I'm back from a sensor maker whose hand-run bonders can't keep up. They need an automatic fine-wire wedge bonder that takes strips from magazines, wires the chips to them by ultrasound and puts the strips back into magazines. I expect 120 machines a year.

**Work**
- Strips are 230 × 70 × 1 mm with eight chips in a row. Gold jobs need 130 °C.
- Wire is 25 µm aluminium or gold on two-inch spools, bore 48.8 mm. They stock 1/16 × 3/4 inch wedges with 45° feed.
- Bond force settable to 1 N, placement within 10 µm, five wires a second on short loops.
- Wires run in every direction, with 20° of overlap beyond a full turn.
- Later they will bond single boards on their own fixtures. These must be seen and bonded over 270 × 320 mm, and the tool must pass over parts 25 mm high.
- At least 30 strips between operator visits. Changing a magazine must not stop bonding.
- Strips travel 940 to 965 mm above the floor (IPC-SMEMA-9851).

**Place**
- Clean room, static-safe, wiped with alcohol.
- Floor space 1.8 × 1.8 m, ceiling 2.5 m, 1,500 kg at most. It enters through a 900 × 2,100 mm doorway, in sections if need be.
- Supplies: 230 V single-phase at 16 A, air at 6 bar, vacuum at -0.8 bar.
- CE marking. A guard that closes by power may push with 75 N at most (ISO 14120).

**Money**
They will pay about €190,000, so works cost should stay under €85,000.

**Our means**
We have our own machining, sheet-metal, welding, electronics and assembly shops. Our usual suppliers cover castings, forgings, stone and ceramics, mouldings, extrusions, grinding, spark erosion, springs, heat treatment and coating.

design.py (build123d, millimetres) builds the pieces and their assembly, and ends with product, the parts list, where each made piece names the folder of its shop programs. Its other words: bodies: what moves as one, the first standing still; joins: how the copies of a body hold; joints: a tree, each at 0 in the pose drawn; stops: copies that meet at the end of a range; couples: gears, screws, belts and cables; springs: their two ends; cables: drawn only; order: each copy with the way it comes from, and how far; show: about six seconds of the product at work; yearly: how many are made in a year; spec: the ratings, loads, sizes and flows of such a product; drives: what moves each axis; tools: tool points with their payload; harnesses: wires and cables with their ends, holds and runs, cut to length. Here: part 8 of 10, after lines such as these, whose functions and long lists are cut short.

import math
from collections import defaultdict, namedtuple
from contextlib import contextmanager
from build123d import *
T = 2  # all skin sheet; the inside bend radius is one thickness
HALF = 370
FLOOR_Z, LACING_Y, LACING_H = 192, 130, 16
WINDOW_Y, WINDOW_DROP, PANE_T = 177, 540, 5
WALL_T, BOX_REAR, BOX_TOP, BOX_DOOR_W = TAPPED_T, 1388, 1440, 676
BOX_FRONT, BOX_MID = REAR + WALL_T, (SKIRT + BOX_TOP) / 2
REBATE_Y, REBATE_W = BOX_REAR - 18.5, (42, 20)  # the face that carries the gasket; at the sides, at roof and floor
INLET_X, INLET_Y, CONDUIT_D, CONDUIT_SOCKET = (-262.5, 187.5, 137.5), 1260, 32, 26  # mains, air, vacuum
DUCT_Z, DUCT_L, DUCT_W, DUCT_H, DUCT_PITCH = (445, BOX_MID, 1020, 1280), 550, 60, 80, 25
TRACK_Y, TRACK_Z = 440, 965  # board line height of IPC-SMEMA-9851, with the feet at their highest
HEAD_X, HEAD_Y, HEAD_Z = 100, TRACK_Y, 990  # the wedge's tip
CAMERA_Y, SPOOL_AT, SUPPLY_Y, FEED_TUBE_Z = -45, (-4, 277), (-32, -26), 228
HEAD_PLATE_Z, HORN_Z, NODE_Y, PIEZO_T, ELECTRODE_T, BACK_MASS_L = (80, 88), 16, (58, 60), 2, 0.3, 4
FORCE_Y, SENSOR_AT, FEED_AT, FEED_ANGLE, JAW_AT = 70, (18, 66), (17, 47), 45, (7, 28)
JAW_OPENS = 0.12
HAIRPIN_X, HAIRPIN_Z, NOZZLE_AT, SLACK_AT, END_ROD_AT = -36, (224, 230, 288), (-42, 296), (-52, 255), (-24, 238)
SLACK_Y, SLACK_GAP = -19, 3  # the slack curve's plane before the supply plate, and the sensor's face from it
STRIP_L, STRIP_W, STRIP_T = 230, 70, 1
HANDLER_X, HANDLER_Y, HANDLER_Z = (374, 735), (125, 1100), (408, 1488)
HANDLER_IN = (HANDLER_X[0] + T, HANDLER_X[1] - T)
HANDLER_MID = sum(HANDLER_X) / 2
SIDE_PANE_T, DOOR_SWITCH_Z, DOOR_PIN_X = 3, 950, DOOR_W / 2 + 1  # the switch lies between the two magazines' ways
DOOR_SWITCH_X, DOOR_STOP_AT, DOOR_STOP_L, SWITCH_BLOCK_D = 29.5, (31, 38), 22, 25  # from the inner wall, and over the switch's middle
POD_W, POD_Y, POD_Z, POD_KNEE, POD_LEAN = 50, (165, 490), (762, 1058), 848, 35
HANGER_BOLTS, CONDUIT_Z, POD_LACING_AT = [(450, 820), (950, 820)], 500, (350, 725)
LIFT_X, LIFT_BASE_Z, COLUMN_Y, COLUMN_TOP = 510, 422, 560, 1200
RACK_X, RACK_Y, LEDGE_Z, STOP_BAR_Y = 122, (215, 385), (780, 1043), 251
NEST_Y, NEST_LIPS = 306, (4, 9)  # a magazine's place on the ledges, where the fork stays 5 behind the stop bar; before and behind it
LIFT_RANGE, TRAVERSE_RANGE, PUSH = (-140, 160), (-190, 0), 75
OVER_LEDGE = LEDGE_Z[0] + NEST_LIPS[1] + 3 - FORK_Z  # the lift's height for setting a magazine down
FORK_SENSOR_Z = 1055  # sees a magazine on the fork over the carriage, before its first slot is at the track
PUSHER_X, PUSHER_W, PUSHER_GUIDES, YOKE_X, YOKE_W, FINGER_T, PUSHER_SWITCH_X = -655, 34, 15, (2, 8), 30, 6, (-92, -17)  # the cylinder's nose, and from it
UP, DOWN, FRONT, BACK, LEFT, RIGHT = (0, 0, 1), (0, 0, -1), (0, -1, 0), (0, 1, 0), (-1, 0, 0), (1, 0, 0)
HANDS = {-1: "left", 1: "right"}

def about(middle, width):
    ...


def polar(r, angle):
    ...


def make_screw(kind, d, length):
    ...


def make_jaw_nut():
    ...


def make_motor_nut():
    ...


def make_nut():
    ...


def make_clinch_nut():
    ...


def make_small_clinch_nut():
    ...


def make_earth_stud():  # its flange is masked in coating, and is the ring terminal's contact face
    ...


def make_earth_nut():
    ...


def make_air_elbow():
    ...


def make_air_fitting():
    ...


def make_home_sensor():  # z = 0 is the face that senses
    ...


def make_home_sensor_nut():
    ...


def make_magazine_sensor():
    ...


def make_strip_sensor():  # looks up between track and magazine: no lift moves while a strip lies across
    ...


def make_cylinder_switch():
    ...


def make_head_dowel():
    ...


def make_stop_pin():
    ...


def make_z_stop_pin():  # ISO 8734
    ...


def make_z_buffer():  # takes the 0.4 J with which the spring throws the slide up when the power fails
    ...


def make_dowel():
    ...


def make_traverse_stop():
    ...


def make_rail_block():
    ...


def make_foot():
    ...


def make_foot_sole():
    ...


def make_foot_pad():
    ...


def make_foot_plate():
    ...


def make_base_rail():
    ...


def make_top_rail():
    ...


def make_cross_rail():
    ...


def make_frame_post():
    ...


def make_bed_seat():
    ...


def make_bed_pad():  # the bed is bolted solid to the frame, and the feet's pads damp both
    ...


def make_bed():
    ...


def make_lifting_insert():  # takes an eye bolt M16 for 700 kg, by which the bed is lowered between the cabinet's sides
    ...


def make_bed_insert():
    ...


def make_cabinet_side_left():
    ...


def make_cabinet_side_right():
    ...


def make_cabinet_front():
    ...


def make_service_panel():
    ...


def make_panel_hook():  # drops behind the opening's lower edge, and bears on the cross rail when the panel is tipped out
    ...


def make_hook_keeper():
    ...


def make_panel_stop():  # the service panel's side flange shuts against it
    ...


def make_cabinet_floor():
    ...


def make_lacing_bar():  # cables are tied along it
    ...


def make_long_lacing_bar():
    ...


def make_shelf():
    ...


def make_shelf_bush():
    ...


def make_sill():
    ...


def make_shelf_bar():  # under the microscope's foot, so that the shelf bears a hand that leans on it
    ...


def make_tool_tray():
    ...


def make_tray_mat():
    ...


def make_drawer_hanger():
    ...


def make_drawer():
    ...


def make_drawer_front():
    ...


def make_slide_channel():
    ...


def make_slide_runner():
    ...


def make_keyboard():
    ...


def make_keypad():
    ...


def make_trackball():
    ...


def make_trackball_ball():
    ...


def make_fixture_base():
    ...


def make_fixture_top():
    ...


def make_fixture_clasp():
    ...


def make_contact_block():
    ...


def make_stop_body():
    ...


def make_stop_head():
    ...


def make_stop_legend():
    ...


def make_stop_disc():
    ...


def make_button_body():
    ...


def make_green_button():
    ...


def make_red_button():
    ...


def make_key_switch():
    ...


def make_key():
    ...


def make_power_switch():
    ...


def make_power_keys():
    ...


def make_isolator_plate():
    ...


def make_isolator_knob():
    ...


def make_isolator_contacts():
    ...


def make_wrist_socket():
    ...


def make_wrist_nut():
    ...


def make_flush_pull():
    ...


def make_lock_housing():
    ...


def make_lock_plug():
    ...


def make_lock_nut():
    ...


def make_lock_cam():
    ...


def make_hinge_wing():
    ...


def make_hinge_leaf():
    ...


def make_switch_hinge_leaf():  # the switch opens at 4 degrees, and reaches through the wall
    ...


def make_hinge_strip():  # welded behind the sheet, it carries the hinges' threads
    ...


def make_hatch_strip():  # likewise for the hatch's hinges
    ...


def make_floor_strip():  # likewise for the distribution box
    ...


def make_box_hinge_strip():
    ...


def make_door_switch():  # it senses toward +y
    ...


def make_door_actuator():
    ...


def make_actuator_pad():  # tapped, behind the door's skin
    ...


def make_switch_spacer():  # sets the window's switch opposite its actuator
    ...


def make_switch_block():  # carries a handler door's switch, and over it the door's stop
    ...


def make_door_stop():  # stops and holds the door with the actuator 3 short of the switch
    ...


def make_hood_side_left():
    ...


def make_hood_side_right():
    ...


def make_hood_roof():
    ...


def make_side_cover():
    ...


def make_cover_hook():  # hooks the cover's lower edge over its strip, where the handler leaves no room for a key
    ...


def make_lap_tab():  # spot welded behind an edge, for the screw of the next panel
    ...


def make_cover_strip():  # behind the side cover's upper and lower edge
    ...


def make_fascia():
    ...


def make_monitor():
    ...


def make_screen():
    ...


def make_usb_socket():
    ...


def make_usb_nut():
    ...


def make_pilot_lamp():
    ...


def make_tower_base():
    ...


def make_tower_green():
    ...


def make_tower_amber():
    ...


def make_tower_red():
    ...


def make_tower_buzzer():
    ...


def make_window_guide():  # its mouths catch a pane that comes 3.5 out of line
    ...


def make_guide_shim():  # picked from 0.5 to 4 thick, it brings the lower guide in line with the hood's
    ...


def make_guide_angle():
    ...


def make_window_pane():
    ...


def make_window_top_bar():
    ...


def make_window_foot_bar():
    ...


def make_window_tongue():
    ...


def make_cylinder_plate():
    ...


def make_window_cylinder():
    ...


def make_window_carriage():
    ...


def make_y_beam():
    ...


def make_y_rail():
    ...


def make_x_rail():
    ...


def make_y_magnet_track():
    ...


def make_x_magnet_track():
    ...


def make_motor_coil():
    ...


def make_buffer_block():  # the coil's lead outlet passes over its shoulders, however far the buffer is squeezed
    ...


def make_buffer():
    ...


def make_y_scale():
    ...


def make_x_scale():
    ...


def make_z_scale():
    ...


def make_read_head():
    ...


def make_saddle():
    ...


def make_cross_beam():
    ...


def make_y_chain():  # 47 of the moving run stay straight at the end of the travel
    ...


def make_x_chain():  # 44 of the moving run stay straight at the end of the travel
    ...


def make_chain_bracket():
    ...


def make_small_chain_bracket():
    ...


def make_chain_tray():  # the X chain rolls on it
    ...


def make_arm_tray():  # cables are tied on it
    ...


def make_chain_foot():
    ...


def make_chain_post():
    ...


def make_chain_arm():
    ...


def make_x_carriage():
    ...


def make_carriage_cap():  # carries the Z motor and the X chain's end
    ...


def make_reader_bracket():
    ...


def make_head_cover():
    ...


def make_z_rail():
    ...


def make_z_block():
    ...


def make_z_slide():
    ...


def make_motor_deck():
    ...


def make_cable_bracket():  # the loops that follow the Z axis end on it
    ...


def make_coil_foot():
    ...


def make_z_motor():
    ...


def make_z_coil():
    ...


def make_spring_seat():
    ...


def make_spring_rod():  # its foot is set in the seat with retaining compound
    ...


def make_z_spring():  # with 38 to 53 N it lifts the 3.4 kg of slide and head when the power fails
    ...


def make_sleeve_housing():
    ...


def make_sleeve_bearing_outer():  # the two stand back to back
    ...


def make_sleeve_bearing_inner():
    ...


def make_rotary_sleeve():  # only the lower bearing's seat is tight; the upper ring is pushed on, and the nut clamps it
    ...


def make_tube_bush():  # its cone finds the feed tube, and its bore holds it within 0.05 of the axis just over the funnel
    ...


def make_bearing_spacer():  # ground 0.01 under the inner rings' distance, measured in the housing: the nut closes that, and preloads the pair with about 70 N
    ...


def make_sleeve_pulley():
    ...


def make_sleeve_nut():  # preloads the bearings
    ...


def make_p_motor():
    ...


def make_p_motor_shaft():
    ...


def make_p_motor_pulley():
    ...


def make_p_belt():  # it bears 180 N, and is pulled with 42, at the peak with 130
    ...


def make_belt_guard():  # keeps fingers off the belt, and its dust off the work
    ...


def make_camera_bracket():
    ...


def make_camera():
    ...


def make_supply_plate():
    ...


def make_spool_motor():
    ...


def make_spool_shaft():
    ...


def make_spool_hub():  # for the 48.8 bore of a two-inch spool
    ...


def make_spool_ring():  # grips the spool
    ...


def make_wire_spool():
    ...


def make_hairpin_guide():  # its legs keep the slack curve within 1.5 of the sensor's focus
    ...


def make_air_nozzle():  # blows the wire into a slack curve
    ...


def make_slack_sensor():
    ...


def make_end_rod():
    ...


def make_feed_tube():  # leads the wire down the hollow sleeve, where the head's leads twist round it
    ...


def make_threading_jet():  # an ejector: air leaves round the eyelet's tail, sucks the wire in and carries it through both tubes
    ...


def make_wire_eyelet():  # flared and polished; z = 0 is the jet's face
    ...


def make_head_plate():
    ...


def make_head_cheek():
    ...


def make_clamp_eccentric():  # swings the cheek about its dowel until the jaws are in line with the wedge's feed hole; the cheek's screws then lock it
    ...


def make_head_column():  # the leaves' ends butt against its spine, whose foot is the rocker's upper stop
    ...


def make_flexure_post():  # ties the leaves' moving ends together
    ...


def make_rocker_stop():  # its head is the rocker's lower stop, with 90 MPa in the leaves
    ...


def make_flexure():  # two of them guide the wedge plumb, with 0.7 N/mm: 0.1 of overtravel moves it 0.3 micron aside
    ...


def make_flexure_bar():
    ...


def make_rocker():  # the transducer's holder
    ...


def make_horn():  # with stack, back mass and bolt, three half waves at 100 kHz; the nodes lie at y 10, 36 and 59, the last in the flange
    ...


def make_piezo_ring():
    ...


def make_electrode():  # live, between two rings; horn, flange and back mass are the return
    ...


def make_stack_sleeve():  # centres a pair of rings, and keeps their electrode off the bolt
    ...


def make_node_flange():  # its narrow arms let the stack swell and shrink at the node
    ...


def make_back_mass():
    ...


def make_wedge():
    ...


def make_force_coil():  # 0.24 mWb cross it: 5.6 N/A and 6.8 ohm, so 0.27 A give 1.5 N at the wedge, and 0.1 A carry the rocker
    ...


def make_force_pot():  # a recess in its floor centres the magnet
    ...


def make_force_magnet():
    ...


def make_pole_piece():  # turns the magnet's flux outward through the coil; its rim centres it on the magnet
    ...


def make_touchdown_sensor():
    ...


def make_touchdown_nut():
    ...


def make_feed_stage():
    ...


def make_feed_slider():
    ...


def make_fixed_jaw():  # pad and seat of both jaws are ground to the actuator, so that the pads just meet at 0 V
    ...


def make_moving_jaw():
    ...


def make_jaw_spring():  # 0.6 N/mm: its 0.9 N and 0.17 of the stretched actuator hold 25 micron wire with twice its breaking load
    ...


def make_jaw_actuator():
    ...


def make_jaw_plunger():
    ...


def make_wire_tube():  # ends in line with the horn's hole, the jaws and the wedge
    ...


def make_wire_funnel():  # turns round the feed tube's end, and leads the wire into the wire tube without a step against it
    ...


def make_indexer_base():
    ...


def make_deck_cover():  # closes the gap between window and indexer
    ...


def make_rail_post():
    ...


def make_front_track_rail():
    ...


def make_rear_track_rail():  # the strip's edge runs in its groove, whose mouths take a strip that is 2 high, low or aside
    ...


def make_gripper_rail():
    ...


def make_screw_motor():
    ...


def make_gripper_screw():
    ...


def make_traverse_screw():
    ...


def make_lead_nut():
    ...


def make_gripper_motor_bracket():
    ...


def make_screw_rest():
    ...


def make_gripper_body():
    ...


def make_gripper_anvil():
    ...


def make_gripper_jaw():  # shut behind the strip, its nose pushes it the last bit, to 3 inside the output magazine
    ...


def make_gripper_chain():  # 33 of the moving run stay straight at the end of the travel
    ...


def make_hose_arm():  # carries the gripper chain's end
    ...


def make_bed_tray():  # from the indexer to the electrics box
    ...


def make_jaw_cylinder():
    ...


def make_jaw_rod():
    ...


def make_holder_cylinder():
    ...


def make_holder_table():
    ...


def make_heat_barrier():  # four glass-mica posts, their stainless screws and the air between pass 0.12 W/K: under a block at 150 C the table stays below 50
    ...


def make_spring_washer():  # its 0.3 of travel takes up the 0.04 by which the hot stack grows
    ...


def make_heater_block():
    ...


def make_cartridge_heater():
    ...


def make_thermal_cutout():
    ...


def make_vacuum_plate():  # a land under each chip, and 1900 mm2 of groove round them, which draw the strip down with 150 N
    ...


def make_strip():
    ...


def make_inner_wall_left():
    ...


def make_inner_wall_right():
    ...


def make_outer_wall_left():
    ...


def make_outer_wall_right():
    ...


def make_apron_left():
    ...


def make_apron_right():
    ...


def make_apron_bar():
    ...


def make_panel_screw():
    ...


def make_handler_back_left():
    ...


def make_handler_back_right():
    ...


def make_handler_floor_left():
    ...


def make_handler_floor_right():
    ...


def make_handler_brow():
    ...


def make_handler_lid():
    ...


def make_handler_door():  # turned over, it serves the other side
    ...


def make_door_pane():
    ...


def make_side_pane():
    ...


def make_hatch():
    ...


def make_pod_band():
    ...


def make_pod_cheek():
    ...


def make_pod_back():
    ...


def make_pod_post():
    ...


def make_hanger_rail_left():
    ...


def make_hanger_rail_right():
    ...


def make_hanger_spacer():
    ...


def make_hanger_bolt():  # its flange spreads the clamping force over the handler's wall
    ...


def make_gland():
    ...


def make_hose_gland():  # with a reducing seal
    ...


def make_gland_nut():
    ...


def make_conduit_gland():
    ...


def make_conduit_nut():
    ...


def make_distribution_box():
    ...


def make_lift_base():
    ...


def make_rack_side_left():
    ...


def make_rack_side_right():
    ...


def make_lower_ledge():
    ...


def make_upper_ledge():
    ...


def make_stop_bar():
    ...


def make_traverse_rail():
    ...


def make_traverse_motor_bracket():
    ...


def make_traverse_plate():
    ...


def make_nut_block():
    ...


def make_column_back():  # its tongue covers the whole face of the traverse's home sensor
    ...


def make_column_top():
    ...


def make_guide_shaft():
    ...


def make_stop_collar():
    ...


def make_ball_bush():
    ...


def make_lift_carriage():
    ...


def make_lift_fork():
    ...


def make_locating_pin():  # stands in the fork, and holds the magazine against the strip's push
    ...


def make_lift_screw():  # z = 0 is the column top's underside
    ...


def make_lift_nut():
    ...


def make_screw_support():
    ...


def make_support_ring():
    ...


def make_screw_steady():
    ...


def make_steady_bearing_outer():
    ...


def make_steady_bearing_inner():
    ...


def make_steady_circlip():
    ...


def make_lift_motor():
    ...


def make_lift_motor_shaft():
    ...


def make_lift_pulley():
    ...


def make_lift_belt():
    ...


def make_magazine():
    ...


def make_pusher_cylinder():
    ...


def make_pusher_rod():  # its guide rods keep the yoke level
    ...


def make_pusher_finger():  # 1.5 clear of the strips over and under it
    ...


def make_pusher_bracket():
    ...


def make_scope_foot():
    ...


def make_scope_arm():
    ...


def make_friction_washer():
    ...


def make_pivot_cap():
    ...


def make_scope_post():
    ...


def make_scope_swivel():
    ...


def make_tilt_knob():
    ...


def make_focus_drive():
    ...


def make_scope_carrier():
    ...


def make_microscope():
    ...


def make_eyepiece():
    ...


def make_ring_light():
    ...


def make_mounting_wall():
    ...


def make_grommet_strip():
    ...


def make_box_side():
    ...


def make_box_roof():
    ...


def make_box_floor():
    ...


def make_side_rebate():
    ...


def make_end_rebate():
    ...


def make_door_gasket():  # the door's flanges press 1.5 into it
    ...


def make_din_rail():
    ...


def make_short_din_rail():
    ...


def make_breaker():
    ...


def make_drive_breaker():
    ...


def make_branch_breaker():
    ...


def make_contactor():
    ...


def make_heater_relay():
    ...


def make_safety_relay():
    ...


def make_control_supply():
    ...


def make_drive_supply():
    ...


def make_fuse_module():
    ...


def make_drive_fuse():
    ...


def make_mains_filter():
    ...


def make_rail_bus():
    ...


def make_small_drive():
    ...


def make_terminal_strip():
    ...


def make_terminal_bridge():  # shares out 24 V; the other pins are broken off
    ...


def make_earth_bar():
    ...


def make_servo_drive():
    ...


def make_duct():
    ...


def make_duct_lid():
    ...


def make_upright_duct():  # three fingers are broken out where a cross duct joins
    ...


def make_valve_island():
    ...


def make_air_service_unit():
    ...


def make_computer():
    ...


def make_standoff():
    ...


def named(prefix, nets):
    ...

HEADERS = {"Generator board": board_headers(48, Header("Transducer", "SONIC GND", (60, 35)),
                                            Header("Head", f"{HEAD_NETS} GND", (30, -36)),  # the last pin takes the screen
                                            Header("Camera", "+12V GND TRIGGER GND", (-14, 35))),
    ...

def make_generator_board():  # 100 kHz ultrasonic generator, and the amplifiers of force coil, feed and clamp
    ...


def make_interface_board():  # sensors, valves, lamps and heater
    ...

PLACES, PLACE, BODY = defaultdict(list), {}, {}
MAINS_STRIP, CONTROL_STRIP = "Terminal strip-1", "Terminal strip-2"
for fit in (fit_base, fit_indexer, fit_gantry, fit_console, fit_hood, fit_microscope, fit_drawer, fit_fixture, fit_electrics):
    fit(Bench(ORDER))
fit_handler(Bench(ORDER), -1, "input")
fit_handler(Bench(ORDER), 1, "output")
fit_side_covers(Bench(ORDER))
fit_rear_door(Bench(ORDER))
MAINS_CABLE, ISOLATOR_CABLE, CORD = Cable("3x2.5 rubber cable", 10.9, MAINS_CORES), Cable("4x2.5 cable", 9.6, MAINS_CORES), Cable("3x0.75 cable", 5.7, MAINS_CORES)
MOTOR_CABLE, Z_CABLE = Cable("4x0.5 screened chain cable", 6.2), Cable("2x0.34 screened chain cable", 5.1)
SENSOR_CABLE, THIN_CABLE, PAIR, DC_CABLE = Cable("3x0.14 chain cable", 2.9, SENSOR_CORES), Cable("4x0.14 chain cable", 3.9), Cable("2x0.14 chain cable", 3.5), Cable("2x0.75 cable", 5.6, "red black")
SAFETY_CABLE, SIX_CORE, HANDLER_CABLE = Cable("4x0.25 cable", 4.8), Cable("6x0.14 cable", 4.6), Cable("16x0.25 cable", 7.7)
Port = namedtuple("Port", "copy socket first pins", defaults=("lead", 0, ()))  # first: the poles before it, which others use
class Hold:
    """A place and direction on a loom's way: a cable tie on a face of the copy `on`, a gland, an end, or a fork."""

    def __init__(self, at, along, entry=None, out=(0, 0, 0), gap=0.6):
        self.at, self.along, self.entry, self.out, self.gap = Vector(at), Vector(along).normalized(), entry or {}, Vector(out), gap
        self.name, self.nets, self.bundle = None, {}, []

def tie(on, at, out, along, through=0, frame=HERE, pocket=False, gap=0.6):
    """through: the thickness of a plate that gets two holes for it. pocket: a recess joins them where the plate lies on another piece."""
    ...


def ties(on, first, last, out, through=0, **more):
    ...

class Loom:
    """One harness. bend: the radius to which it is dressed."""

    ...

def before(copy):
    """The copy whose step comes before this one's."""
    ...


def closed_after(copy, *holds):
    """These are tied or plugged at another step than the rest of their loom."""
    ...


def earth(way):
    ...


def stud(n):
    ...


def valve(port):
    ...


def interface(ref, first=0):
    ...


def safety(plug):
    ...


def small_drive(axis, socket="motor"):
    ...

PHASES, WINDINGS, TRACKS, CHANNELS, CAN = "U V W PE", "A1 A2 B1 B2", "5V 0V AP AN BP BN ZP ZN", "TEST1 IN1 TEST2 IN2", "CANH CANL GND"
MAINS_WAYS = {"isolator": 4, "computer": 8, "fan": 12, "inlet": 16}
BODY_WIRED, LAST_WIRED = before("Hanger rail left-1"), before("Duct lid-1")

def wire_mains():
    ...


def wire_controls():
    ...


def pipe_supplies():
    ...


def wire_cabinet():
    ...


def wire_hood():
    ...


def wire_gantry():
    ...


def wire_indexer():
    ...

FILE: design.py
def wire_handler(hand, end):
    n, side, letter = 1 + (hand > 0), HANDS[hand], HANDS[hand][0].upper()
    middle, low, out, inward = hand * HANDLER_MID, HANDLER_Z[0] + T, (hand, 0, 0), (-hand, 0, 0)
    red, green, stop, key = (Port(f"Contact block-{4 * n + k}") for k in range(4))
    wall, box = f"Inner wall {side}-1", f"Distribution box-{n}"
    with Loom(f"{end.capitalize()} handler", 35, before(f"Handler lid-{n}")) as loom:
        def from_box(socket, cable, nets, pins, amps, target, hold):
            port = Port(box, f"{HANDS[1 if hold.at.X > middle else -1]}_{socket}", pins=pins)
            loom.cable(cable, named(letter, nets), amps, port, target)
            loom.lay(port, hold)
        leaves = Hold((hand * (HALF + 15), INLET_Y, BOX_MID), out, {"by": f"Conduit gland-{n}"})
        enters = Hold((middle, HANDLER_Y[1] + 15, CONDUIT_Z), FRONT, {"by": f"Conduit gland-{2 + n}"})
        loom.lay(leaves, enters, cover="conduit 22")
        inside = loom.lay(enters, Hold((middle, HANDLER_Y[1] - 25, CONDUIT_Z), FRONT))
        floor = loom.lay(inside, tie(f"Handler floor {side}-1", (middle, 970, low), UP, FRONT, T))
        loom.cable(HANDLER_CABLE, HEADERS["Interface board"][f"J{3 + n}"].nets, 0.3, interface(f"J{3 + n}"), Port(box), floor)
        loom.wires("2.5 mm2", "PE", 0, earth(13 + n), stud(3 + n))
        loom.lay(inside, stud(3 + n))
        # along the floor and up the outer wall to key and pod
        outer = ties(f"Handler floor {side}-1", (hand * 665, 860, low), (hand * 665, 440, low), UP, T, gap=1.6)
        bar = ties(f"Lacing bar-{3 + n}", *[(hand * (HANDLER_IN[1] - LACING_H), POD_LACING_AT[0], z) for z in about(POD_LACING_AT[1], 320)], inward)
        pod_x = hand * (HANDLER_X[1] + POD_W / 2)
        loom.lay(loom.lay(floor, *outer), bar[0], cover="ties")
        pod = loom.lay(*bar, (hand * 708, 365, TRACK_Z), (pod_x, 405, TRACK_Z), (pod_x, 395, 890), Hold((pod_x, 350, 885), FRONT))
        for button in (red, green, stop):  # the pod is wired on the bench
            closed_after(button.copy, loom.lay(pod, button))
        loom.lay(bar[1], key)
        loom.cable(SAFETY_CABLE, named(f"{letter}_STOP", CHANNELS), 0.01, safety(f"{end}_stop"), stop)
        from_box(2, THIN_CABLE, "+24V STOP STOP_LAMP", (1, 4, 2), 0.02, red, outer[1])
        from_box(3, THIN_CABLE, "+24V START START_LAMP", (1, 4, 2), 0.02, green, outer[1])
        from_box(4, PAIR, "+24V KEY", (1, 4), 0.01, key, outer[1])
        if hand < 0:
            for port, elbow in (("a", "Air elbow-9"), ("b", "Air elbow-8")):
                loom.hose(valve(f"pusher_{port}"), Port(elbow), bar[-1])
                closed_after(elbow, loom.end(Port(elbow)))
            from_box(6, SENSOR_CABLE, "+24V PUSHER_HOME GND", (1, 4, 3), 0.02, Port("Cylinder switch-2"), outer[2])
            loom.lay(bar[-1], (hand * 706, 375, TRACK_Z + 11), (PUSHER_X + PUSHER_SWITCH_X[0], 392, TRACK_Z + 11), Port("Cylinder switch-2"))
            loom.cable(SENSOR_CABLE, "+24V PUSHER_OUT GND", 0.02, valve("jam"), Port("Cylinder switch-3"), bar[-1])
        pads = [Hold((hand * HANDLER_IN[1], 815, z), UP, {"by": "tape", "on": f"Outer wall {side}-1"}, inward) for z in (560, 700)]  # self-adhesive, so that the skin has no holes
        loom.cable(SAFETY_CABLE, named(f"{letter}_HATCH", CHANNELS), 0.01, safety(f"{end}_hatch"), Port(f"Switch hinge leaf-{n}"), outer[0],
                   (hand * 665, pads[0].at.Y, low + 6), (pads[0].at.X - hand * 4, pads[0].at.Y, low + 70), *pads)
        for socket, net, k, hold in ((1, "LOWER", 1, bar[1]), (5, "UPPER", 0, bar[-1])):
            from_box(socket, SENSOR_CABLE, f"+24V {net} GND", (1, 4, 3), 0.02, Port(f"Magazine sensor-{3 * n - k}"), outer[2 - k])
            loom.lay(hold, Port(f"Magazine sensor-{3 * n - k}"))
        # the traverse
        loom.cable(MOTOR_CABLE, named(f"{letter}_TRAVERSE", WINDINGS), 2, small_drive(f"{letter}_TRAVERSE"), Port(f"Screw motor-{1 + n}"),
                   floor, tie(f"Handler floor {side}-1", (hand * LIFT_X + 88, 830, low), UP, FRONT, T))
        # along the inner wall to the door switch, and by a hanging loop to the column
        inner = ties(wall, (hand * HANDLER_IN[0], 940, 540), (hand * HANDLER_IN[0], 510, 540), out, T)
        rack = f"Rack side {HANDS[-hand]}-{n}"
        rack_x = hand * (LIFT_X - RACK_X)
        loom.cable(SAFETY_CABLE, named(f"{letter}_DOOR", CHANNELS), 0.01, safety(f"{end}_door"), Port(f"Door switch-{1 + n}"),
                   inside, *inner, *ties(rack, (rack_x, 375, 540), (rack_x, 235, 540), out, 8), (rack_x + hand * 4, 180, 540),
                   *ties(wall, (hand * HANDLER_IN[0], 195, 650), (hand * HANDLER_IN[0], 205, 860), out, T),
                   (hand * (HANDLER_IN[0] + 3), 206, DOOR_SWITCH_Z - 30), (hand * (HANDLER_IN[0] + DOOR_SWITCH_X), 206, DOOR_SWITCH_Z))
        from_box(2, SENSOR_CABLE, "+24V STRIP GND", (1, 4, 3), 0.02, Port(f"Strip sensor-{n}"), inner[2])
        loom.lay(inner[-1], *ties(wall, (hand * HANDLER_IN[0], 415, 640), (hand * HANDLER_IN[0], 415, 860), out, T), Port(f"Strip sensor-{n}"))
        riser = ties(wall, (hand * HANDLER_IN[0], 870, 610), (hand * HANDLER_IN[0], 870, 900), out, T)
        top = loom.lay(inner[0], *riser, tie(wall, (hand * HANDLER_IN[0], 790, 980), out, FRONT, T), tie(wall, (hand * HANDLER_IN[0], 710, 900), out, DOWN, T, gap=1.6))
        back, column = COLUMN_Y + 70, f"Column back-{n}"
        moving, upper = ties(column, (hand * LIFT_X, back, 900), (hand * LIFT_X, back, 1000), BACK, 12, gap=1.6)
        loom.lay(top, (hand * (HANDLER_IN[0] + 8), 710, 660), (hand * LIFT_X, back + 8, 660), moving, cover="spiral")
        loom.cable(MOTOR_CABLE, named(f"{letter}_LIFT", WINDINGS), 2.8, small_drive(f"{letter}_LIFT"), Port(f"Lift motor-{n}"), moving, upper)
        loom.lay(upper, Port(f"Lift motor-{n}", "brake"))
        loom.lay(moving, tie(column, (hand * LIFT_X - 45, back, 870), BACK, DOWN, 12), Port(f"Home sensor-{2 * n}"))
        loom.lay(moving, (hand * LIFT_X - 5, back + 6, 930), (hand * LIFT_X - 35, back + 58, 1000), (hand * LIFT_X - 35, back + 58, FORK_SENSOR_Z), Port(f"Magazine sensor-{3 * n - 2}"))
        from_box(4, SENSOR_CABLE, "+24V FORK GND", (1, 4, 3), 0.02, Port(f"Magazine sensor-{3 * n - 2}"), riser[0])
        from_box(5, PAIR, "+24V BRAKE", (1, 4), 0.2, Port(f"Lift motor-{n}", "brake"), riser[0])
        from_box(6, SENSOR_CABLE, "+24V LIFT_HOME GND", (1, 4, 3), 0.02, Port(f"Home sensor-{2 * n}"), riser[0])
        loom.lay(loom.through_ducts(hand, (0, INLET_Y - BOX_FRONT), BOX_MID)[-1], leaves)
    with Loom(f"{end.capitalize()} traverse sensor", 15, before(f"Handler lid-{n}")) as loom:
        plug = Port(box, f"{HANDS[-hand]}_1", pins=(1, 4, 3))
        loom.cable(SENSOR_CABLE, named(letter, "+24V TRAVERSE_HOME GND"), 0.02, plug, Port(f"Home sensor-{1 + 2 * n}"), plug)


def wire_rear_door():
    with Loom("Rear door", 21, LAST_WIRED) as loom:
        rebate = tie("Side rebate-2", (355, REBATE_Y - T, 380), FRONT, DOWN, T)
        bar = ties("Lacing bar-6", (240, BOX_REAR - T - LACING_H, 215), (100, BOX_REAR - T - LACING_H, 215), FRONT)
        loom.lay(rebate, (350, REBATE_Y - 30, 160), (290, REBATE_Y - 30, 160), (285, REBATE_Y - 10, 215), bar[0], spare=5)
        loom.cable(CORD, "L_AUX N_AUX PE", 0.1, Port(MAINS_STRIP, "top", MAINS_WAYS["fan"]), Port("Filter fan-1"), *bar)
        loom.wires("2.5 mm2", "PE", 0, earth(16), stud(6))
        loom.lay(bar[0], stud(6))
        closed_after("Filter fan-1", *bar, loom.end(stud(6)))
        fork = loom.through_ducts(1, (0, 10), DUCT_Z[0])[0]
        loom.lay(fork, (352, fork.at.Y, DUCT_Z[0]), (355, REBATE_Y - 7, DUCT_Z[0] - 20), rebate)


for wire in (wire_mains, wire_controls, pipe_supplies, wire_cabinet, wire_hood, wire_rear_door):
    wire()
wire_handler(-1, "input")
wire_handler(1, "output")
wire_indexer()
wire_gantry()

# The bonding wire, in the head frame: from the spool through the slack curve and the hollow sleeve, and from the wire tube to the wedge.
SPOOL_Y, TO_WEDGE = SUPPLY_Y[0] + SLACK_Y, (0, *polar(-1, FEED_ANGLE))
WIRE_WAYS = [[("z slide", (-22, SPOOL_Y, 295), (-1, 0, -1)), ("z slide", (SLACK_AT[0], SPOOL_Y, SLACK_AT[1]), DOWN), ("z slide", (END_ROD_AT[0], SPOOL_Y, END_ROD_AT[1] + 3), RIGHT),
              ("z slide", (0, -45, FEED_TUBE_Z), BACK), ("z slide", (0, -12, FEED_TUBE_Z), BACK), ("z slide", (0, 0, FEED_TUBE_Z - 12), DOWN), ("head", (0, 0, HEAD_PLATE_Z[0]), DOWN)],
             [("head", (0, 23, 23), TO_WEDGE), ("rocker", (0, 0.4, 0.5), TO_WEDGE)]]

ON_CHIP, ON_STRIP, CHIP_X = TRACK_Z + STRIP_T + 0.3 - HEAD_Z, TRACK_Z + STRIP_T - HEAD_Z, -39 - HEAD_X
SHOW = [{"move": move, "seconds": seconds} for move, seconds in (
    ({"window": WINDOW_DROP}, 1),
    ({"x axis": -220, "y axis": 210, "p axis": -180, "pusher": PUSH}, 0.8),
    ({"x axis": CHIP_X, "y axis": 0, "p axis": 90, "pusher": 0}, 0.8),
    ({"z axis": ON_CHIP, "clamp": JAW_OPENS}, 0.4),
    ({"z axis": ON_CHIP + 8, "x axis": CHIP_X - 5, "spool": 20}, 0.3),
    ({"z axis": ON_STRIP, "x axis": CHIP_X - 10}, 0.3),
    ({"clamp": 0, "feed": 1}, 0.2),
    ({"z axis": 0, "feed": 0, "holder": -5}, 0.4),
    ({"gripper": 78, "x axis": 0, "p axis": 0, "input lift": 45, "output lift": OVER_LEDGE}, 1.2),
    ({"holder": 0, "output traverse": NEST_Y - TRACK_Y}, 1.1))]


def copies(name, piece):
    return [place * piece for place in PLACES[name]]


if __name__ == "__main__":
    assembly = Compound(children=[
        *copies("Base rail", make_base_rail()),  # Base rail
        *copies("Cross rail", make_cross_rail()),  # Cross rail
        *copies("Hook keeper", make_hook_keeper()),  # Hook keeper
        *copies("Cabinet floor", make_cabinet_floor()),  # Cabinet floor
        *copies("Small clinch nut", make_small_clinch_nut()),  # Small clinch nut
        *copies("Earth stud", make_earth_stud()),  # Earth stud
        *copies("Earth nut", make_earth_nut()),  # Earth nut
        *copies("Foot plate", make_foot_plate()),  # Foot plate
        *copies("Frame post", make_frame_post()),  # Frame post
        *copies("Top rail", make_top_rail()),  # Top rail
        *copies("Bed seat", make_bed_seat()),  # Bed seat
        *copies("Cabinet side left", make_cabinet_side_left()),  # Cabinet side left
        *copies("Clinch nut", make_clinch_nut()),  # Clinch nut
        *copies("Long lacing bar", make_long_lacing_bar()),  # Long lacing bar
        *copies("Cabinet side right", make_cabinet_side_right()),  # Cabinet side right
        *copies("Guide angle", make_guide_angle()),  # Guide angle
        *copies("Cabinet front", make_cabinet_front()),  # Cabinet front
        *copies("Panel stop", make_panel_stop()),  # Panel stop
        *copies("Shelf", make_shelf()),  # Shelf
        *copies("Sill", make_sill()),  # Sill
        *copies("Shelf bar", make_shelf_bar()),  # Shelf bar
        *copies("Tool tray", make_tool_tray()),  # Tool tray
        *copies("Drawer hanger", make_drawer_hanger()),  # Drawer hanger
        *copies("Foot sole", make_foot_sole()),  # Foot sole
        *copies("Foot", make_foot()),  # Foot
        *copies("Foot pad", make_foot_pad()),  # Foot pad
        *copies("Cap screw M10x40", make_screw("Cap", 10, 40)),  # Cap screw M10x40
        *copies("Guide shim", make_guide_shim()),  # Guide shim
        *copies("Window guide", make_window_guide()),  # Window guide
        *copies("Button screw M4x12", make_screw("Button", 4, 12)),  # Button screw M4x12
        *copies("Computer", make_computer()),  # Computer
        *copies("Button screw M4x10", make_screw("Button", 4, 10)),  # Button screw M4x10
        *copies("Bed pad", make_bed_pad()),  # Bed pad
        *copies("Bed insert", make_bed_insert()),  # Bed insert
        *copies("Lifting insert", make_lifting_insert()),  # Lifting insert
        *copies("Bed", make_bed()),  # Bed
        *copies("Cylinder plate", make_cylinder_plate()),  # Cylinder plate
        *copies("Window cylinder", make_window_cylinder()),  # Window cylinder
        *copies("Window carriage", make_window_carriage()),  # Window carriage
        *copies("Cap screw M4x20", make_screw("Cap", 4, 20)),  # Cap screw M4x20
        *copies("Air elbow", make_air_elbow()),  # Air elbow
        *copies("Air fitting", make_air_fitting()),  # Air fitting
        *copies("Door actuator", make_door_actuator()),  # Door actuator
        *copies("Cap screw M3x10", make_screw("Cap", 3, 10)),  # Cap screw M3x10
        *copies("Switch spacer", make_switch_spacer()),  # Switch spacer
        *copies("Door switch", make_door_switch()),  # Door switch
        *copies("Cap screw M4x30", make_screw("Cap", 4, 30)),  # Cap screw M4x30
        *copies("Cap screw M10x30", make_screw("Cap", 10, 30)),  # Cap screw M10x30
        *copies("Indexer base", make_indexer_base()),  # Indexer base
        *copies("Gripper rail", make_gripper_rail()),  # Gripper rail
        *copies("Rail block", make_rail_block()),  # Rail block
        *copies("Cap screw M4x16", make_screw("Cap", 4, 16)),  # Cap screw M4x16
        *copies("Holder cylinder", make_holder_cylinder()),  # Holder cylinder
        *copies("Holder table", make_holder_table()),  # Holder table
        *copies("Cap screw M5x20", make_screw("Cap", 5, 20)),  # Cap screw M5x20
        *copies("Cylinder switch", make_cylinder_switch()),  # Cylinder switch
        *copies("Cap screw M2x6", make_screw("Cap", 2, 6)),  # Cap screw M2x6
        *copies("Heat barrier", make_heat_barrier()),  # Heat barrier
        *copies("Heater block", make_heater_block()),  # Heater block
        *copies("Cartridge heater", make_cartridge_heater()),  # Cartridge heater
        *copies("Set screw M3x6", make_screw("Set", 3, 6)),  # Set screw M3x6
        *copies("Thermal cutout", make_thermal_cutout()),  # Thermal cutout
        *copies("Button screw M3x6", make_screw("Button", 3, 6)),  # Button screw M3x6
        *copies("Spring washer", make_spring_washer()),  # Spring washer
        *copies("Stainless screw M4x20", make_screw("Cap", 4, 20)),  # Stainless screw M4x20
        *copies("Vacuum plate", make_vacuum_plate()),  # Vacuum plate
        *copies("Rear track rail", make_rear_track_rail()),  # Rear track rail
        *copies("Rail post", make_rail_post()),  # Rail post
        *copies("Sunk screw M4x16", make_screw("Sunk", 4, 16)),  # Sunk screw M4x16
        *copies("Cap screw M6x20", make_screw("Cap", 6, 20)),  # Cap screw M6x20
        *copies("Front track rail", make_front_track_rail()),  # Front track rail
        *copies("Sunk screw M4x12", make_screw("Sunk", 4, 12)),  # Sunk screw M4x12
        *copies("Gripper body", make_gripper_body()),  # Gripper body
        *copies("Cap screw M4x10", make_screw("Cap", 4, 10)),  # Cap screw M4x10
        *copies("Lead nut", make_lead_nut()),  # Lead nut
        *copies("Gripper motor bracket", make_gripper_motor_bracket()),  # Gripper motor bracket

        *copies("Screw motor", make_screw_motor()),  # Screw motor
        *copies("Gripper screw", make_gripper_screw()),  # Gripper screw
        *copies("Cap screw M3x8", make_screw("Cap", 3, 8)),  # Cap screw M3x8
        *copies("Screw rest", make_screw_rest()),  # Screw rest
        *copies("Home sensor", make_home_sensor()),  # Home sensor
        *copies("Home sensor nut", make_home_sensor_nut()),  # Home sensor nut
        *copies("Gripper anvil", make_gripper_anvil()),  # Gripper anvil
        *copies("Cap screw M3x20", make_screw("Cap", 3, 20)),  # Cap screw M3x20
        *copies("Jaw cylinder", make_jaw_cylinder()),  # Jaw cylinder
        *copies("Jaw rod", make_jaw_rod()),  # Jaw rod
        *copies("Gripper chain", make_gripper_chain()),  # Gripper chain
        *copies("Hose arm", make_hose_arm()),  # Hose arm
        *copies("Small chain bracket", make_small_chain_bracket()),  # Small chain bracket
        *copies("Nut", make_nut()),  # Nut
        *copies("Strip", make_strip()),  # Strip
        *copies("Gripper jaw", make_gripper_jaw()),  # Gripper jaw
        *copies("Sunk screw M3x8", make_screw("Sunk", 3, 8)),  # Sunk screw M3x8
        *copies("Deck cover", make_deck_cover()),  # Deck cover
        *copies("Bed tray", make_bed_tray()),  # Bed tray
        *copies("Y beam", make_y_beam()),  # Y beam
        *copies("Cap screw M10x60", make_screw("Cap", 10, 60)),  # Cap screw M10x60
        *copies("Y rail", make_y_rail()),  # Y rail
        *copies("Y magnet track", make_y_magnet_track()),  # Y magnet track
        *copies("Buffer block", make_buffer_block()),  # Buffer block
        *copies("Buffer", make_buffer()),  # Buffer
        *copies("Motor coil", make_motor_coil()),  # Motor coil
        *copies("Y scale", make_y_scale()),  # Y scale
        *copies("Saddle", make_saddle()),  # Saddle
        *copies("Read head", make_read_head()),  # Read head
        *copies("Dowel", make_dowel()),  # Dowel
        *copies("Cross beam", make_cross_beam()),  # Cross beam
        *copies("Chain bracket", make_chain_bracket()),  # Chain bracket
        *copies("X rail", make_x_rail()),  # X rail
        *copies("X magnet track", make_x_magnet_track()),  # X magnet track
        *copies("X scale", make_x_scale()),  # X scale
        *copies("Chain tray", make_chain_tray()),  # Chain tray
        *copies("X chain", make_x_chain()),  # X chain
        *copies("X carriage", make_x_carriage()),  # X carriage
        *copies("Reader bracket", make_reader_bracket()),  # Reader bracket
        *copies("Z rail", make_z_rail()),  # Z rail
        *copies("Z block", make_z_block()),  # Z block
        *copies("Spring seat", make_spring_seat()),  # Spring seat
        *copies("Z slide", make_z_slide()),  # Z slide
        *copies("Z scale", make_z_scale()),  # Z scale
        *copies("Motor deck", make_motor_deck()),  # Motor deck
        *copies("Coil foot", make_coil_foot()),  # Coil foot
        *copies("Z coil", make_z_coil()),  # Z coil
        *copies("Z stop pin", make_z_stop_pin()),  # Z stop pin
        *copies("Z buffer", make_z_buffer()),  # Z buffer
        *copies("Z spring", make_z_spring()),  # Z spring
        *copies("Spring rod", make_spring_rod()),  # Spring rod
        *copies("Sleeve housing", make_sleeve_housing()),  # Sleeve housing
        *copies("Sleeve bearing outer", make_sleeve_bearing_outer()),  # Sleeve bearing outer
        *copies("Sleeve bearing inner", make_sleeve_bearing_inner()),  # Sleeve bearing inner
        *copies("Bearing spacer", make_bearing_spacer()),  # Bearing spacer
        *copies("Rotary sleeve", make_rotary_sleeve()),  # Rotary sleeve
        *copies("Tube bush", make_tube_bush()),  # Tube bush
        *copies("Sleeve pulley", make_sleeve_pulley()),  # Sleeve pulley
        *copies("Sleeve nut", make_sleeve_nut()),  # Sleeve nut
        *copies("P motor", make_p_motor()),  # P motor
        *copies("P motor shaft", make_p_motor_shaft()),  # P motor shaft
        *copies("P motor pulley", make_p_motor_pulley()),  # P motor pulley
        *copies("Set screw M4x6", make_screw("Set", 4, 6)),  # Set screw M4x6
        *copies("P belt", make_p_belt()),  # P belt
        *copies("Motor nut", make_motor_nut()),  # Motor nut
        *copies("Belt guard", make_belt_guard()),  # Belt guard
        *copies("Camera bracket", make_camera_bracket()),  # Camera bracket
        *copies("Camera", make_camera()),  # Camera
        *copies("Cable bracket", make_cable_bracket()),  # Cable bracket
        *copies("Supply plate", make_supply_plate()),  # Supply plate
        *copies("Spool motor", make_spool_motor()),  # Spool motor
        *copies("Spool shaft", make_spool_shaft()),  # Spool shaft
        *copies("Threading jet", make_threading_jet()),  # Threading jet
        *copies("Wire eyelet", make_wire_eyelet()),  # Wire eyelet
        *copies("Feed tube", make_feed_tube()),  # Feed tube
        *copies("Hairpin guide", make_hairpin_guide()),  # Hairpin guide
        *copies("Air nozzle", make_air_nozzle()),  # Air nozzle
        *copies("Slack sensor", make_slack_sensor()),  # Slack sensor
        *copies("End rod", make_end_rod()),  # End rod
        *copies("Spool hub", make_spool_hub()),  # Spool hub
        *copies("Spool ring", make_spool_ring()),  # Spool ring
        *copies("Wire spool", make_wire_spool()),  # Wire spool
        *copies("Carriage cap", make_carriage_cap()),  # Carriage cap
        *copies("Z motor", make_z_motor()),  # Z motor
        *copies("Head plate", make_head_plate()),  # Head plate
        *copies("Force pot", make_force_pot()),  # Force pot
        *copies("Force magnet", make_force_magnet()),  # Force magnet
        *copies("Pole piece", make_pole_piece()),  # Pole piece
        *copies("Head column", make_head_column()),  # Head column
        *copies("Flexure", make_flexure()),  # Flexure
        *copies("Flexure bar", make_flexure_bar()),  # Flexure bar
        *copies("Flexure post", make_flexure_post()),  # Flexure post
        *copies("Rocker", make_rocker()),  # Rocker
        *copies("Rocker stop", make_rocker_stop()),  # Rocker stop
        *copies("Force coil", make_force_coil()),  # Force coil
        *copies("Head dowel", make_head_dowel()),  # Head dowel
        *copies("Touchdown sensor", make_touchdown_sensor()),  # Touchdown sensor
        *copies("Touchdown nut", make_touchdown_nut()),  # Touchdown nut
        *copies("Horn", make_horn()),  # Horn
        *copies("Stack sleeve", make_stack_sleeve()),  # Stack sleeve
        *copies("Piezo ring", make_piezo_ring()),  # Piezo ring
        *copies("Electrode", make_electrode()),  # Electrode
        *copies("Node flange", make_node_flange()),  # Node flange
        *copies("Back mass", make_back_mass()),  # Back mass
        *copies("Wedge", make_wedge()),  # Wedge
        *copies("Set screw M2x3", make_screw("Set", 2, 3)),  # Set screw M2x3
        *copies("Head cheek", make_head_cheek()),  # Head cheek
        *copies("Feed stage", make_feed_stage()),  # Feed stage
        *copies("Feed slider", make_feed_slider()),  # Feed slider
        *copies("Fixed jaw", make_fixed_jaw()),  # Fixed jaw
        *copies("Jaw actuator", make_jaw_actuator()),  # Jaw actuator
        *copies("Jaw plunger", make_jaw_plunger()),  # Jaw plunger
        *copies("Cap screw M2x5", make_screw("Cap", 2, 5)),  # Cap screw M2x5
        *copies("Clamp eccentric", make_clamp_eccentric()),  # Clamp eccentric
        *copies("Moving jaw", make_moving_jaw()),  # Moving jaw
        *copies("Jaw spring", make_jaw_spring()),  # Jaw spring
        *copies("Cap screw M2x20", make_screw("Cap", 2, 20)),  # Cap screw M2x20
        *copies("Jaw nut", make_jaw_nut()),  # Jaw nut
        *copies("Wire tube", make_wire_tube()),  # Wire tube
        *copies("Wire funnel", make_wire_funnel()),  # Wire funnel
        *copies("Head cover", make_head_cover()),  # Head cover
        *copies("Chain foot", make_chain_foot()),  # Chain foot
        *copies("Chain post", make_chain_post()),  # Chain post
        *copies("Chain arm", make_chain_arm()),  # Chain arm
        *copies("Arm tray", make_arm_tray()),  # Arm tray
        *copies("Y chain", make_y_chain()),  # Y chain
        *copies("Isolator plate", make_isolator_plate()),  # Isolator plate
        *copies("Isolator knob", make_isolator_knob()),  # Isolator knob
        *copies("Isolator contacts", make_isolator_contacts()),  # Isolator contacts
        *copies("Power switch", make_power_switch()),  # Power switch
        *copies("Power keys", make_power_keys()),  # Power keys
        *copies("Contact block", make_contact_block()),  # Contact block
        *copies("Key switch", make_key_switch()),  # Key switch
        *copies("Key", make_key()),  # Key
        *copies("Wrist socket", make_wrist_socket()),  # Wrist socket
        *copies("Wrist nut", make_wrist_nut()),  # Wrist nut
        *copies("Shelf bush", make_shelf_bush()),  # Shelf bush
        *copies("Keypad", make_keypad()),  # Keypad
        *copies("Trackball", make_trackball()),  # Trackball
        *copies("Trackball ball", make_trackball_ball()),  # Trackball ball
        *copies("Service panel", make_service_panel()),  # Service panel
        *copies("Panel hook", make_panel_hook()),  # Panel hook
        *copies("Flush pull", make_flush_pull()),  # Flush pull
        *copies("Lock housing", make_lock_housing()),  # Lock housing
        *copies("Lock plug", make_lock_plug()),  # Lock plug
        *copies("Lock nut", make_lock_nut()),  # Lock nut
        *copies("Lock cam", make_lock_cam()),  # Lock cam
        *copies("Tray mat", make_tray_mat()),  # Tray mat
        *copies("Hood roof", make_hood_roof()),  # Hood roof
        *copies("Lacing bar", make_lacing_bar()),  # Lacing bar
        *copies("Hood side left", make_hood_side_left()),  # Hood side left
        *copies("Lap tab", make_lap_tab()),  # Lap tab
        *copies("Cover strip", make_cover_strip()),  # Cover strip
        *copies("Hood side right", make_hood_side_right()),  # Hood side right
        *copies("Tower green", make_tower_green()),  # Tower green
        *copies("Tower amber", make_tower_amber()),  # Tower amber
        *copies("Tower red", make_tower_red()),  # Tower red
        *copies("Tower buzzer", make_tower_buzzer()),  # Tower buzzer
        *copies("Tower base", make_tower_base()),  # Tower base
        *copies("Button screw M4x6", make_screw("Button", 4, 6)),  # Button screw M4x6
        *copies("Window pane", make_window_pane()),  # Window pane
        *copies("Window top bar", make_window_top_bar()),  # Window top bar
        *copies("Window foot bar", make_window_foot_bar()),  # Window foot bar
        *copies("Window tongue", make_window_tongue()),  # Window tongue
        *copies("Fascia", make_fascia()),  # Fascia
        *copies("Monitor", make_monitor()),  # Monitor
        *copies("Screen", make_screen()),  # Screen
        *copies("Cap screw M3x6", make_screw("Cap", 3, 6)),  # Cap screw M3x6
        *copies("Stop legend", make_stop_legend()),  # Stop legend
        *copies("Stop body", make_stop_body()),  # Stop body
        *copies("Stop head", make_stop_head()),  # Stop head
        *copies("Usb socket", make_usb_socket()),  # Usb socket
        *copies("Usb nut", make_usb_nut()),  # Usb nut
        *copies("Pilot lamp", make_pilot_lamp()),  # Pilot lamp
        *copies("Scope foot", make_scope_foot()),  # Scope foot
        *copies("Stop pin", make_stop_pin()),  # Stop pin
        *copies("Scope arm", make_scope_arm()),  # Scope arm
        *copies("Friction washer", make_friction_washer()),  # Friction washer
        *copies("Pivot cap", make_pivot_cap()),  # Pivot cap
        *copies("Button screw M6x12", make_screw("Button", 6, 12)),  # Button screw M6x12
        *copies("Scope post", make_scope_post()),  # Scope post
        *copies("Scope swivel", make_scope_swivel()),  # Scope swivel
        *copies("Focus drive", make_focus_drive()),  # Focus drive
        *copies("Scope carrier", make_scope_carrier()),  # Scope carrier
        *copies("Tilt knob", make_tilt_knob()),  # Tilt knob
        *copies("Microscope", make_microscope()),  # Microscope
        *copies("Eyepiece", make_eyepiece()),  # Eyepiece
        *copies("Ring light", make_ring_light()),  # Ring light
        *copies("Slide channel", make_slide_channel()),  # Slide channel
        *copies("Drawer", make_drawer()),  # Drawer
        *copies("Drawer front", make_drawer_front()),  # Drawer front
        *copies("Slide runner", make_slide_runner()),  # Slide runner
        *copies("Keyboard", make_keyboard()),  # Keyboard
        *copies("Fixture base", make_fixture_base()),  # Fixture base
        *copies("Fixture top", make_fixture_top()),  # Fixture top
        *copies("Fixture clasp", make_fixture_clasp()),  # Fixture clasp
        *copies("Mounting wall", make_mounting_wall()),  # Mounting wall
        *copies("Grommet strip", make_grommet_strip()),  # Grommet strip
        *copies("Din rail", make_din_rail()),  # Din rail
        *copies("Terminal strip", make_terminal_strip()),  # Terminal strip
        *copies("Breaker", make_breaker()),  # Breaker
        *copies("Mains filter", make_mains_filter()),  # Mains filter
        *copies("Drive breaker", make_drive_breaker()),  # Drive breaker
        *copies("Branch breaker", make_branch_breaker()),  # Branch breaker
        *copies("Contactor", make_contactor()),  # Contactor
        *copies("Control supply", make_control_supply()),  # Control supply
        *copies("Drive supply", make_drive_supply()),  # Drive supply
        *copies("Drive fuse", make_drive_fuse()),  # Drive fuse
        *copies("Short din rail", make_short_din_rail()),  # Short din rail
        *copies("Heater relay", make_heater_relay()),  # Heater relay
        *copies("Terminal bridge", make_terminal_bridge()),  # Terminal bridge
        *copies("Rail bus", make_rail_bus()),  # Rail bus
        *copies("Small drive", make_small_drive()),  # Small drive
        *copies("Safety relay", make_safety_relay()),  # Safety relay
        *copies("Fuse module", make_fuse_module()),  # Fuse module
        *copies("Duct", make_duct()),  # Duct
        *copies("Upright duct", make_upright_duct()),  # Upright duct
        *copies("Servo drive", make_servo_drive()),  # Servo drive
        *copies("Standoff", make_standoff()),  # Standoff
        *copies("Generator board", make_generator_board()),  # Generator board
        *copies("Interface board", make_interface_board()),  # Interface board
        *copies("Valve island", make_valve_island()),  # Valve island
        *copies("Earth bar", make_earth_bar()),  # Earth bar
        *copies("Air service unit", make_air_service_unit()),  # Air service unit
        *copies("Box floor", make_box_floor()),  # Box floor
        *copies("Box side", make_box_side()),  # Box side
        *copies("Box hinge strip", make_box_hinge_strip()),  # Box hinge strip
        *copies("Box roof", make_box_roof()),  # Box roof
        *copies("Side rebate", make_side_rebate()),  # Side rebate
        *copies("End rebate", make_end_rebate()),  # End rebate
        *copies("Door gasket", make_door_gasket()),  # Door gasket
        *copies("Conduit gland", make_conduit_gland()),  # Conduit gland
        *copies("Conduit nut", make_conduit_nut()),  # Conduit nut
        *copies("Gland", make_gland()),  # Gland
        *copies("Gland nut", make_gland_nut()),  # Gland nut
        *copies("Hose gland", make_hose_gland()),  # Hose gland
        *copies("Hanger rail left", make_hanger_rail_left()),  # Hanger rail left
        *copies("Cap screw M8x40", make_screw("Cap", 8, 40)),  # Cap screw M8x40
        *copies("Hanger spacer", make_hanger_spacer()),  # Hanger spacer
        *copies("Handler floor left", make_handler_floor_left()),  # Handler floor left
        *copies("Floor strip", make_floor_strip()),  # Floor strip
        *copies("Outer wall left", make_outer_wall_left()),  # Outer wall left
        *copies("Hinge strip", make_hinge_strip()),  # Hinge strip
        *copies("Hatch strip", make_hatch_strip()),  # Hatch strip
        *copies("Inner wall left", make_inner_wall_left()),  # Inner wall left
        *copies("Handler back left", make_handler_back_left()),  # Handler back left
        *copies("Handler brow", make_handler_brow()),  # Handler brow
        *copies("Apron bar", make_apron_bar()),  # Apron bar
        *copies("Distribution box", make_distribution_box()),  # Distribution box
        *copies("Side pane", make_side_pane()),  # Side pane
        *copies("Switch block", make_switch_block()),  # Switch block
        *copies("Door stop", make_door_stop()),  # Door stop
        *copies("Strip sensor", make_strip_sensor()),  # Strip sensor
        *copies("Hanger bolt", make_hanger_bolt()),  # Hanger bolt
        *copies("Lift base", make_lift_base()),  # Lift base
        *copies("Traverse rail", make_traverse_rail()),  # Traverse rail
        *copies("Traverse stop", make_traverse_stop()),  # Traverse stop
        *copies("Traverse plate", make_traverse_plate()),  # Traverse plate
        *copies("Nut block", make_nut_block()),  # Nut block
        *copies("Column back", make_column_back()),  # Column back
        *copies("Magazine sensor", make_magazine_sensor()),  # Magazine sensor
        *copies("Guide shaft", make_guide_shaft()),  # Guide shaft
        *copies("Screw steady", make_screw_steady()),  # Screw steady
        *copies("Steady bearing outer", make_steady_bearing_outer()),  # Steady bearing outer
        *copies("Steady bearing inner", make_steady_bearing_inner()),  # Steady bearing inner
        *copies("Steady circlip", make_steady_circlip()),  # Steady circlip
        *copies("Stop collar", make_stop_collar()),  # Stop collar
        *copies("Set screw M6x6", make_screw("Set", 6, 6)),  # Set screw M6x6
        *copies("Lift carriage", make_lift_carriage()),  # Lift carriage
        *copies("Ball bush", make_ball_bush()),  # Ball bush
        *copies("Lift fork", make_lift_fork()),  # Lift fork
        *copies("Locating pin", make_locating_pin()),  # Locating pin
        *copies("Lift nut", make_lift_nut()),  # Lift nut
        *copies("Lift screw", make_lift_screw()),  # Lift screw
        *copies("Column top", make_column_top()),  # Column top
        *copies("Screw support", make_screw_support()),  # Screw support
        *copies("Support ring", make_support_ring()),  # Support ring
        *copies("Lift motor", make_lift_motor()),  # Lift motor
        *copies("Lift motor shaft", make_lift_motor_shaft()),  # Lift motor shaft
        *copies("Lift pulley", make_lift_pulley()),  # Lift pulley
        *copies("Lift belt", make_lift_belt()),  # Lift belt
        *copies("Traverse motor bracket", make_traverse_motor_bracket()),  # Traverse motor bracket
        *copies("Traverse screw", make_traverse_screw()),  # Traverse screw
        *copies("Stop bar", make_stop_bar()),  # Stop bar
        *copies("Rack side left", make_rack_side_left()),  # Rack side left
        *copies("Lower ledge", make_lower_ledge()),  # Lower ledge
        *copies("Upper ledge", make_upper_ledge()),  # Upper ledge
        *copies("Rack side right", make_rack_side_right()),  # Rack side right
        *copies("Magazine", make_magazine()),  # Magazine
        *copies("Pusher cylinder", make_pusher_cylinder()),  # Pusher cylinder
        *copies("Pusher rod", make_pusher_rod()),  # Pusher rod
        *copies("Pusher finger", make_pusher_finger()),  # Pusher finger
        *copies("Pusher bracket", make_pusher_bracket()),  # Pusher bracket
        *copies("Pod cheek", make_pod_cheek()),  # Pod cheek
        *copies("Pod post", make_pod_post()),  # Pod post
        *copies("Pod band", make_pod_band()),  # Pod band
        *copies("Pod back", make_pod_back()),  # Pod back
        *copies("Button body", make_button_body()),  # Button body
        *copies("Red button", make_red_button()),  # Red button
        *copies("Green button", make_green_button()),  # Green button
        *copies("Stop disc", make_stop_disc()),  # Stop disc
        *copies("Apron left", make_apron_left()),  # Apron left
        *copies("Panel screw", make_panel_screw()),  # Panel screw
        *copies("Handler door", make_handler_door()),  # Handler door
        *copies("Actuator pad", make_actuator_pad()),  # Actuator pad
        *copies("Door pane", make_door_pane()),  # Door pane
        *copies("Hinge leaf", make_hinge_leaf()),  # Hinge leaf
        *copies("Hinge wing", make_hinge_wing()),  # Hinge wing
        *copies("Hatch", make_hatch()),  # Hatch
        *copies("Switch hinge leaf", make_switch_hinge_leaf()),  # Switch hinge leaf
        *copies("Handler lid", make_handler_lid()),  # Handler lid
        *copies("Hanger rail right", make_hanger_rail_right()),  # Hanger rail right
        *copies("Handler floor right", make_handler_floor_right()),  # Handler floor right
        *copies("Outer wall right", make_outer_wall_right()),  # Outer wall right
        *copies("Inner wall right", make_inner_wall_right()),  # Inner wall right
        *copies("Handler back right", make_handler_back_right()),  # Handler back right
        *copies("Apron right", make_apron_right()),  # Apron right
        *copies("Side cover", make_side_cover()),  # Side cover
        *copies("Cover hook", make_cover_hook()),  # Cover hook
        *copies("Duct lid", make_duct_lid()),  # Duct lid
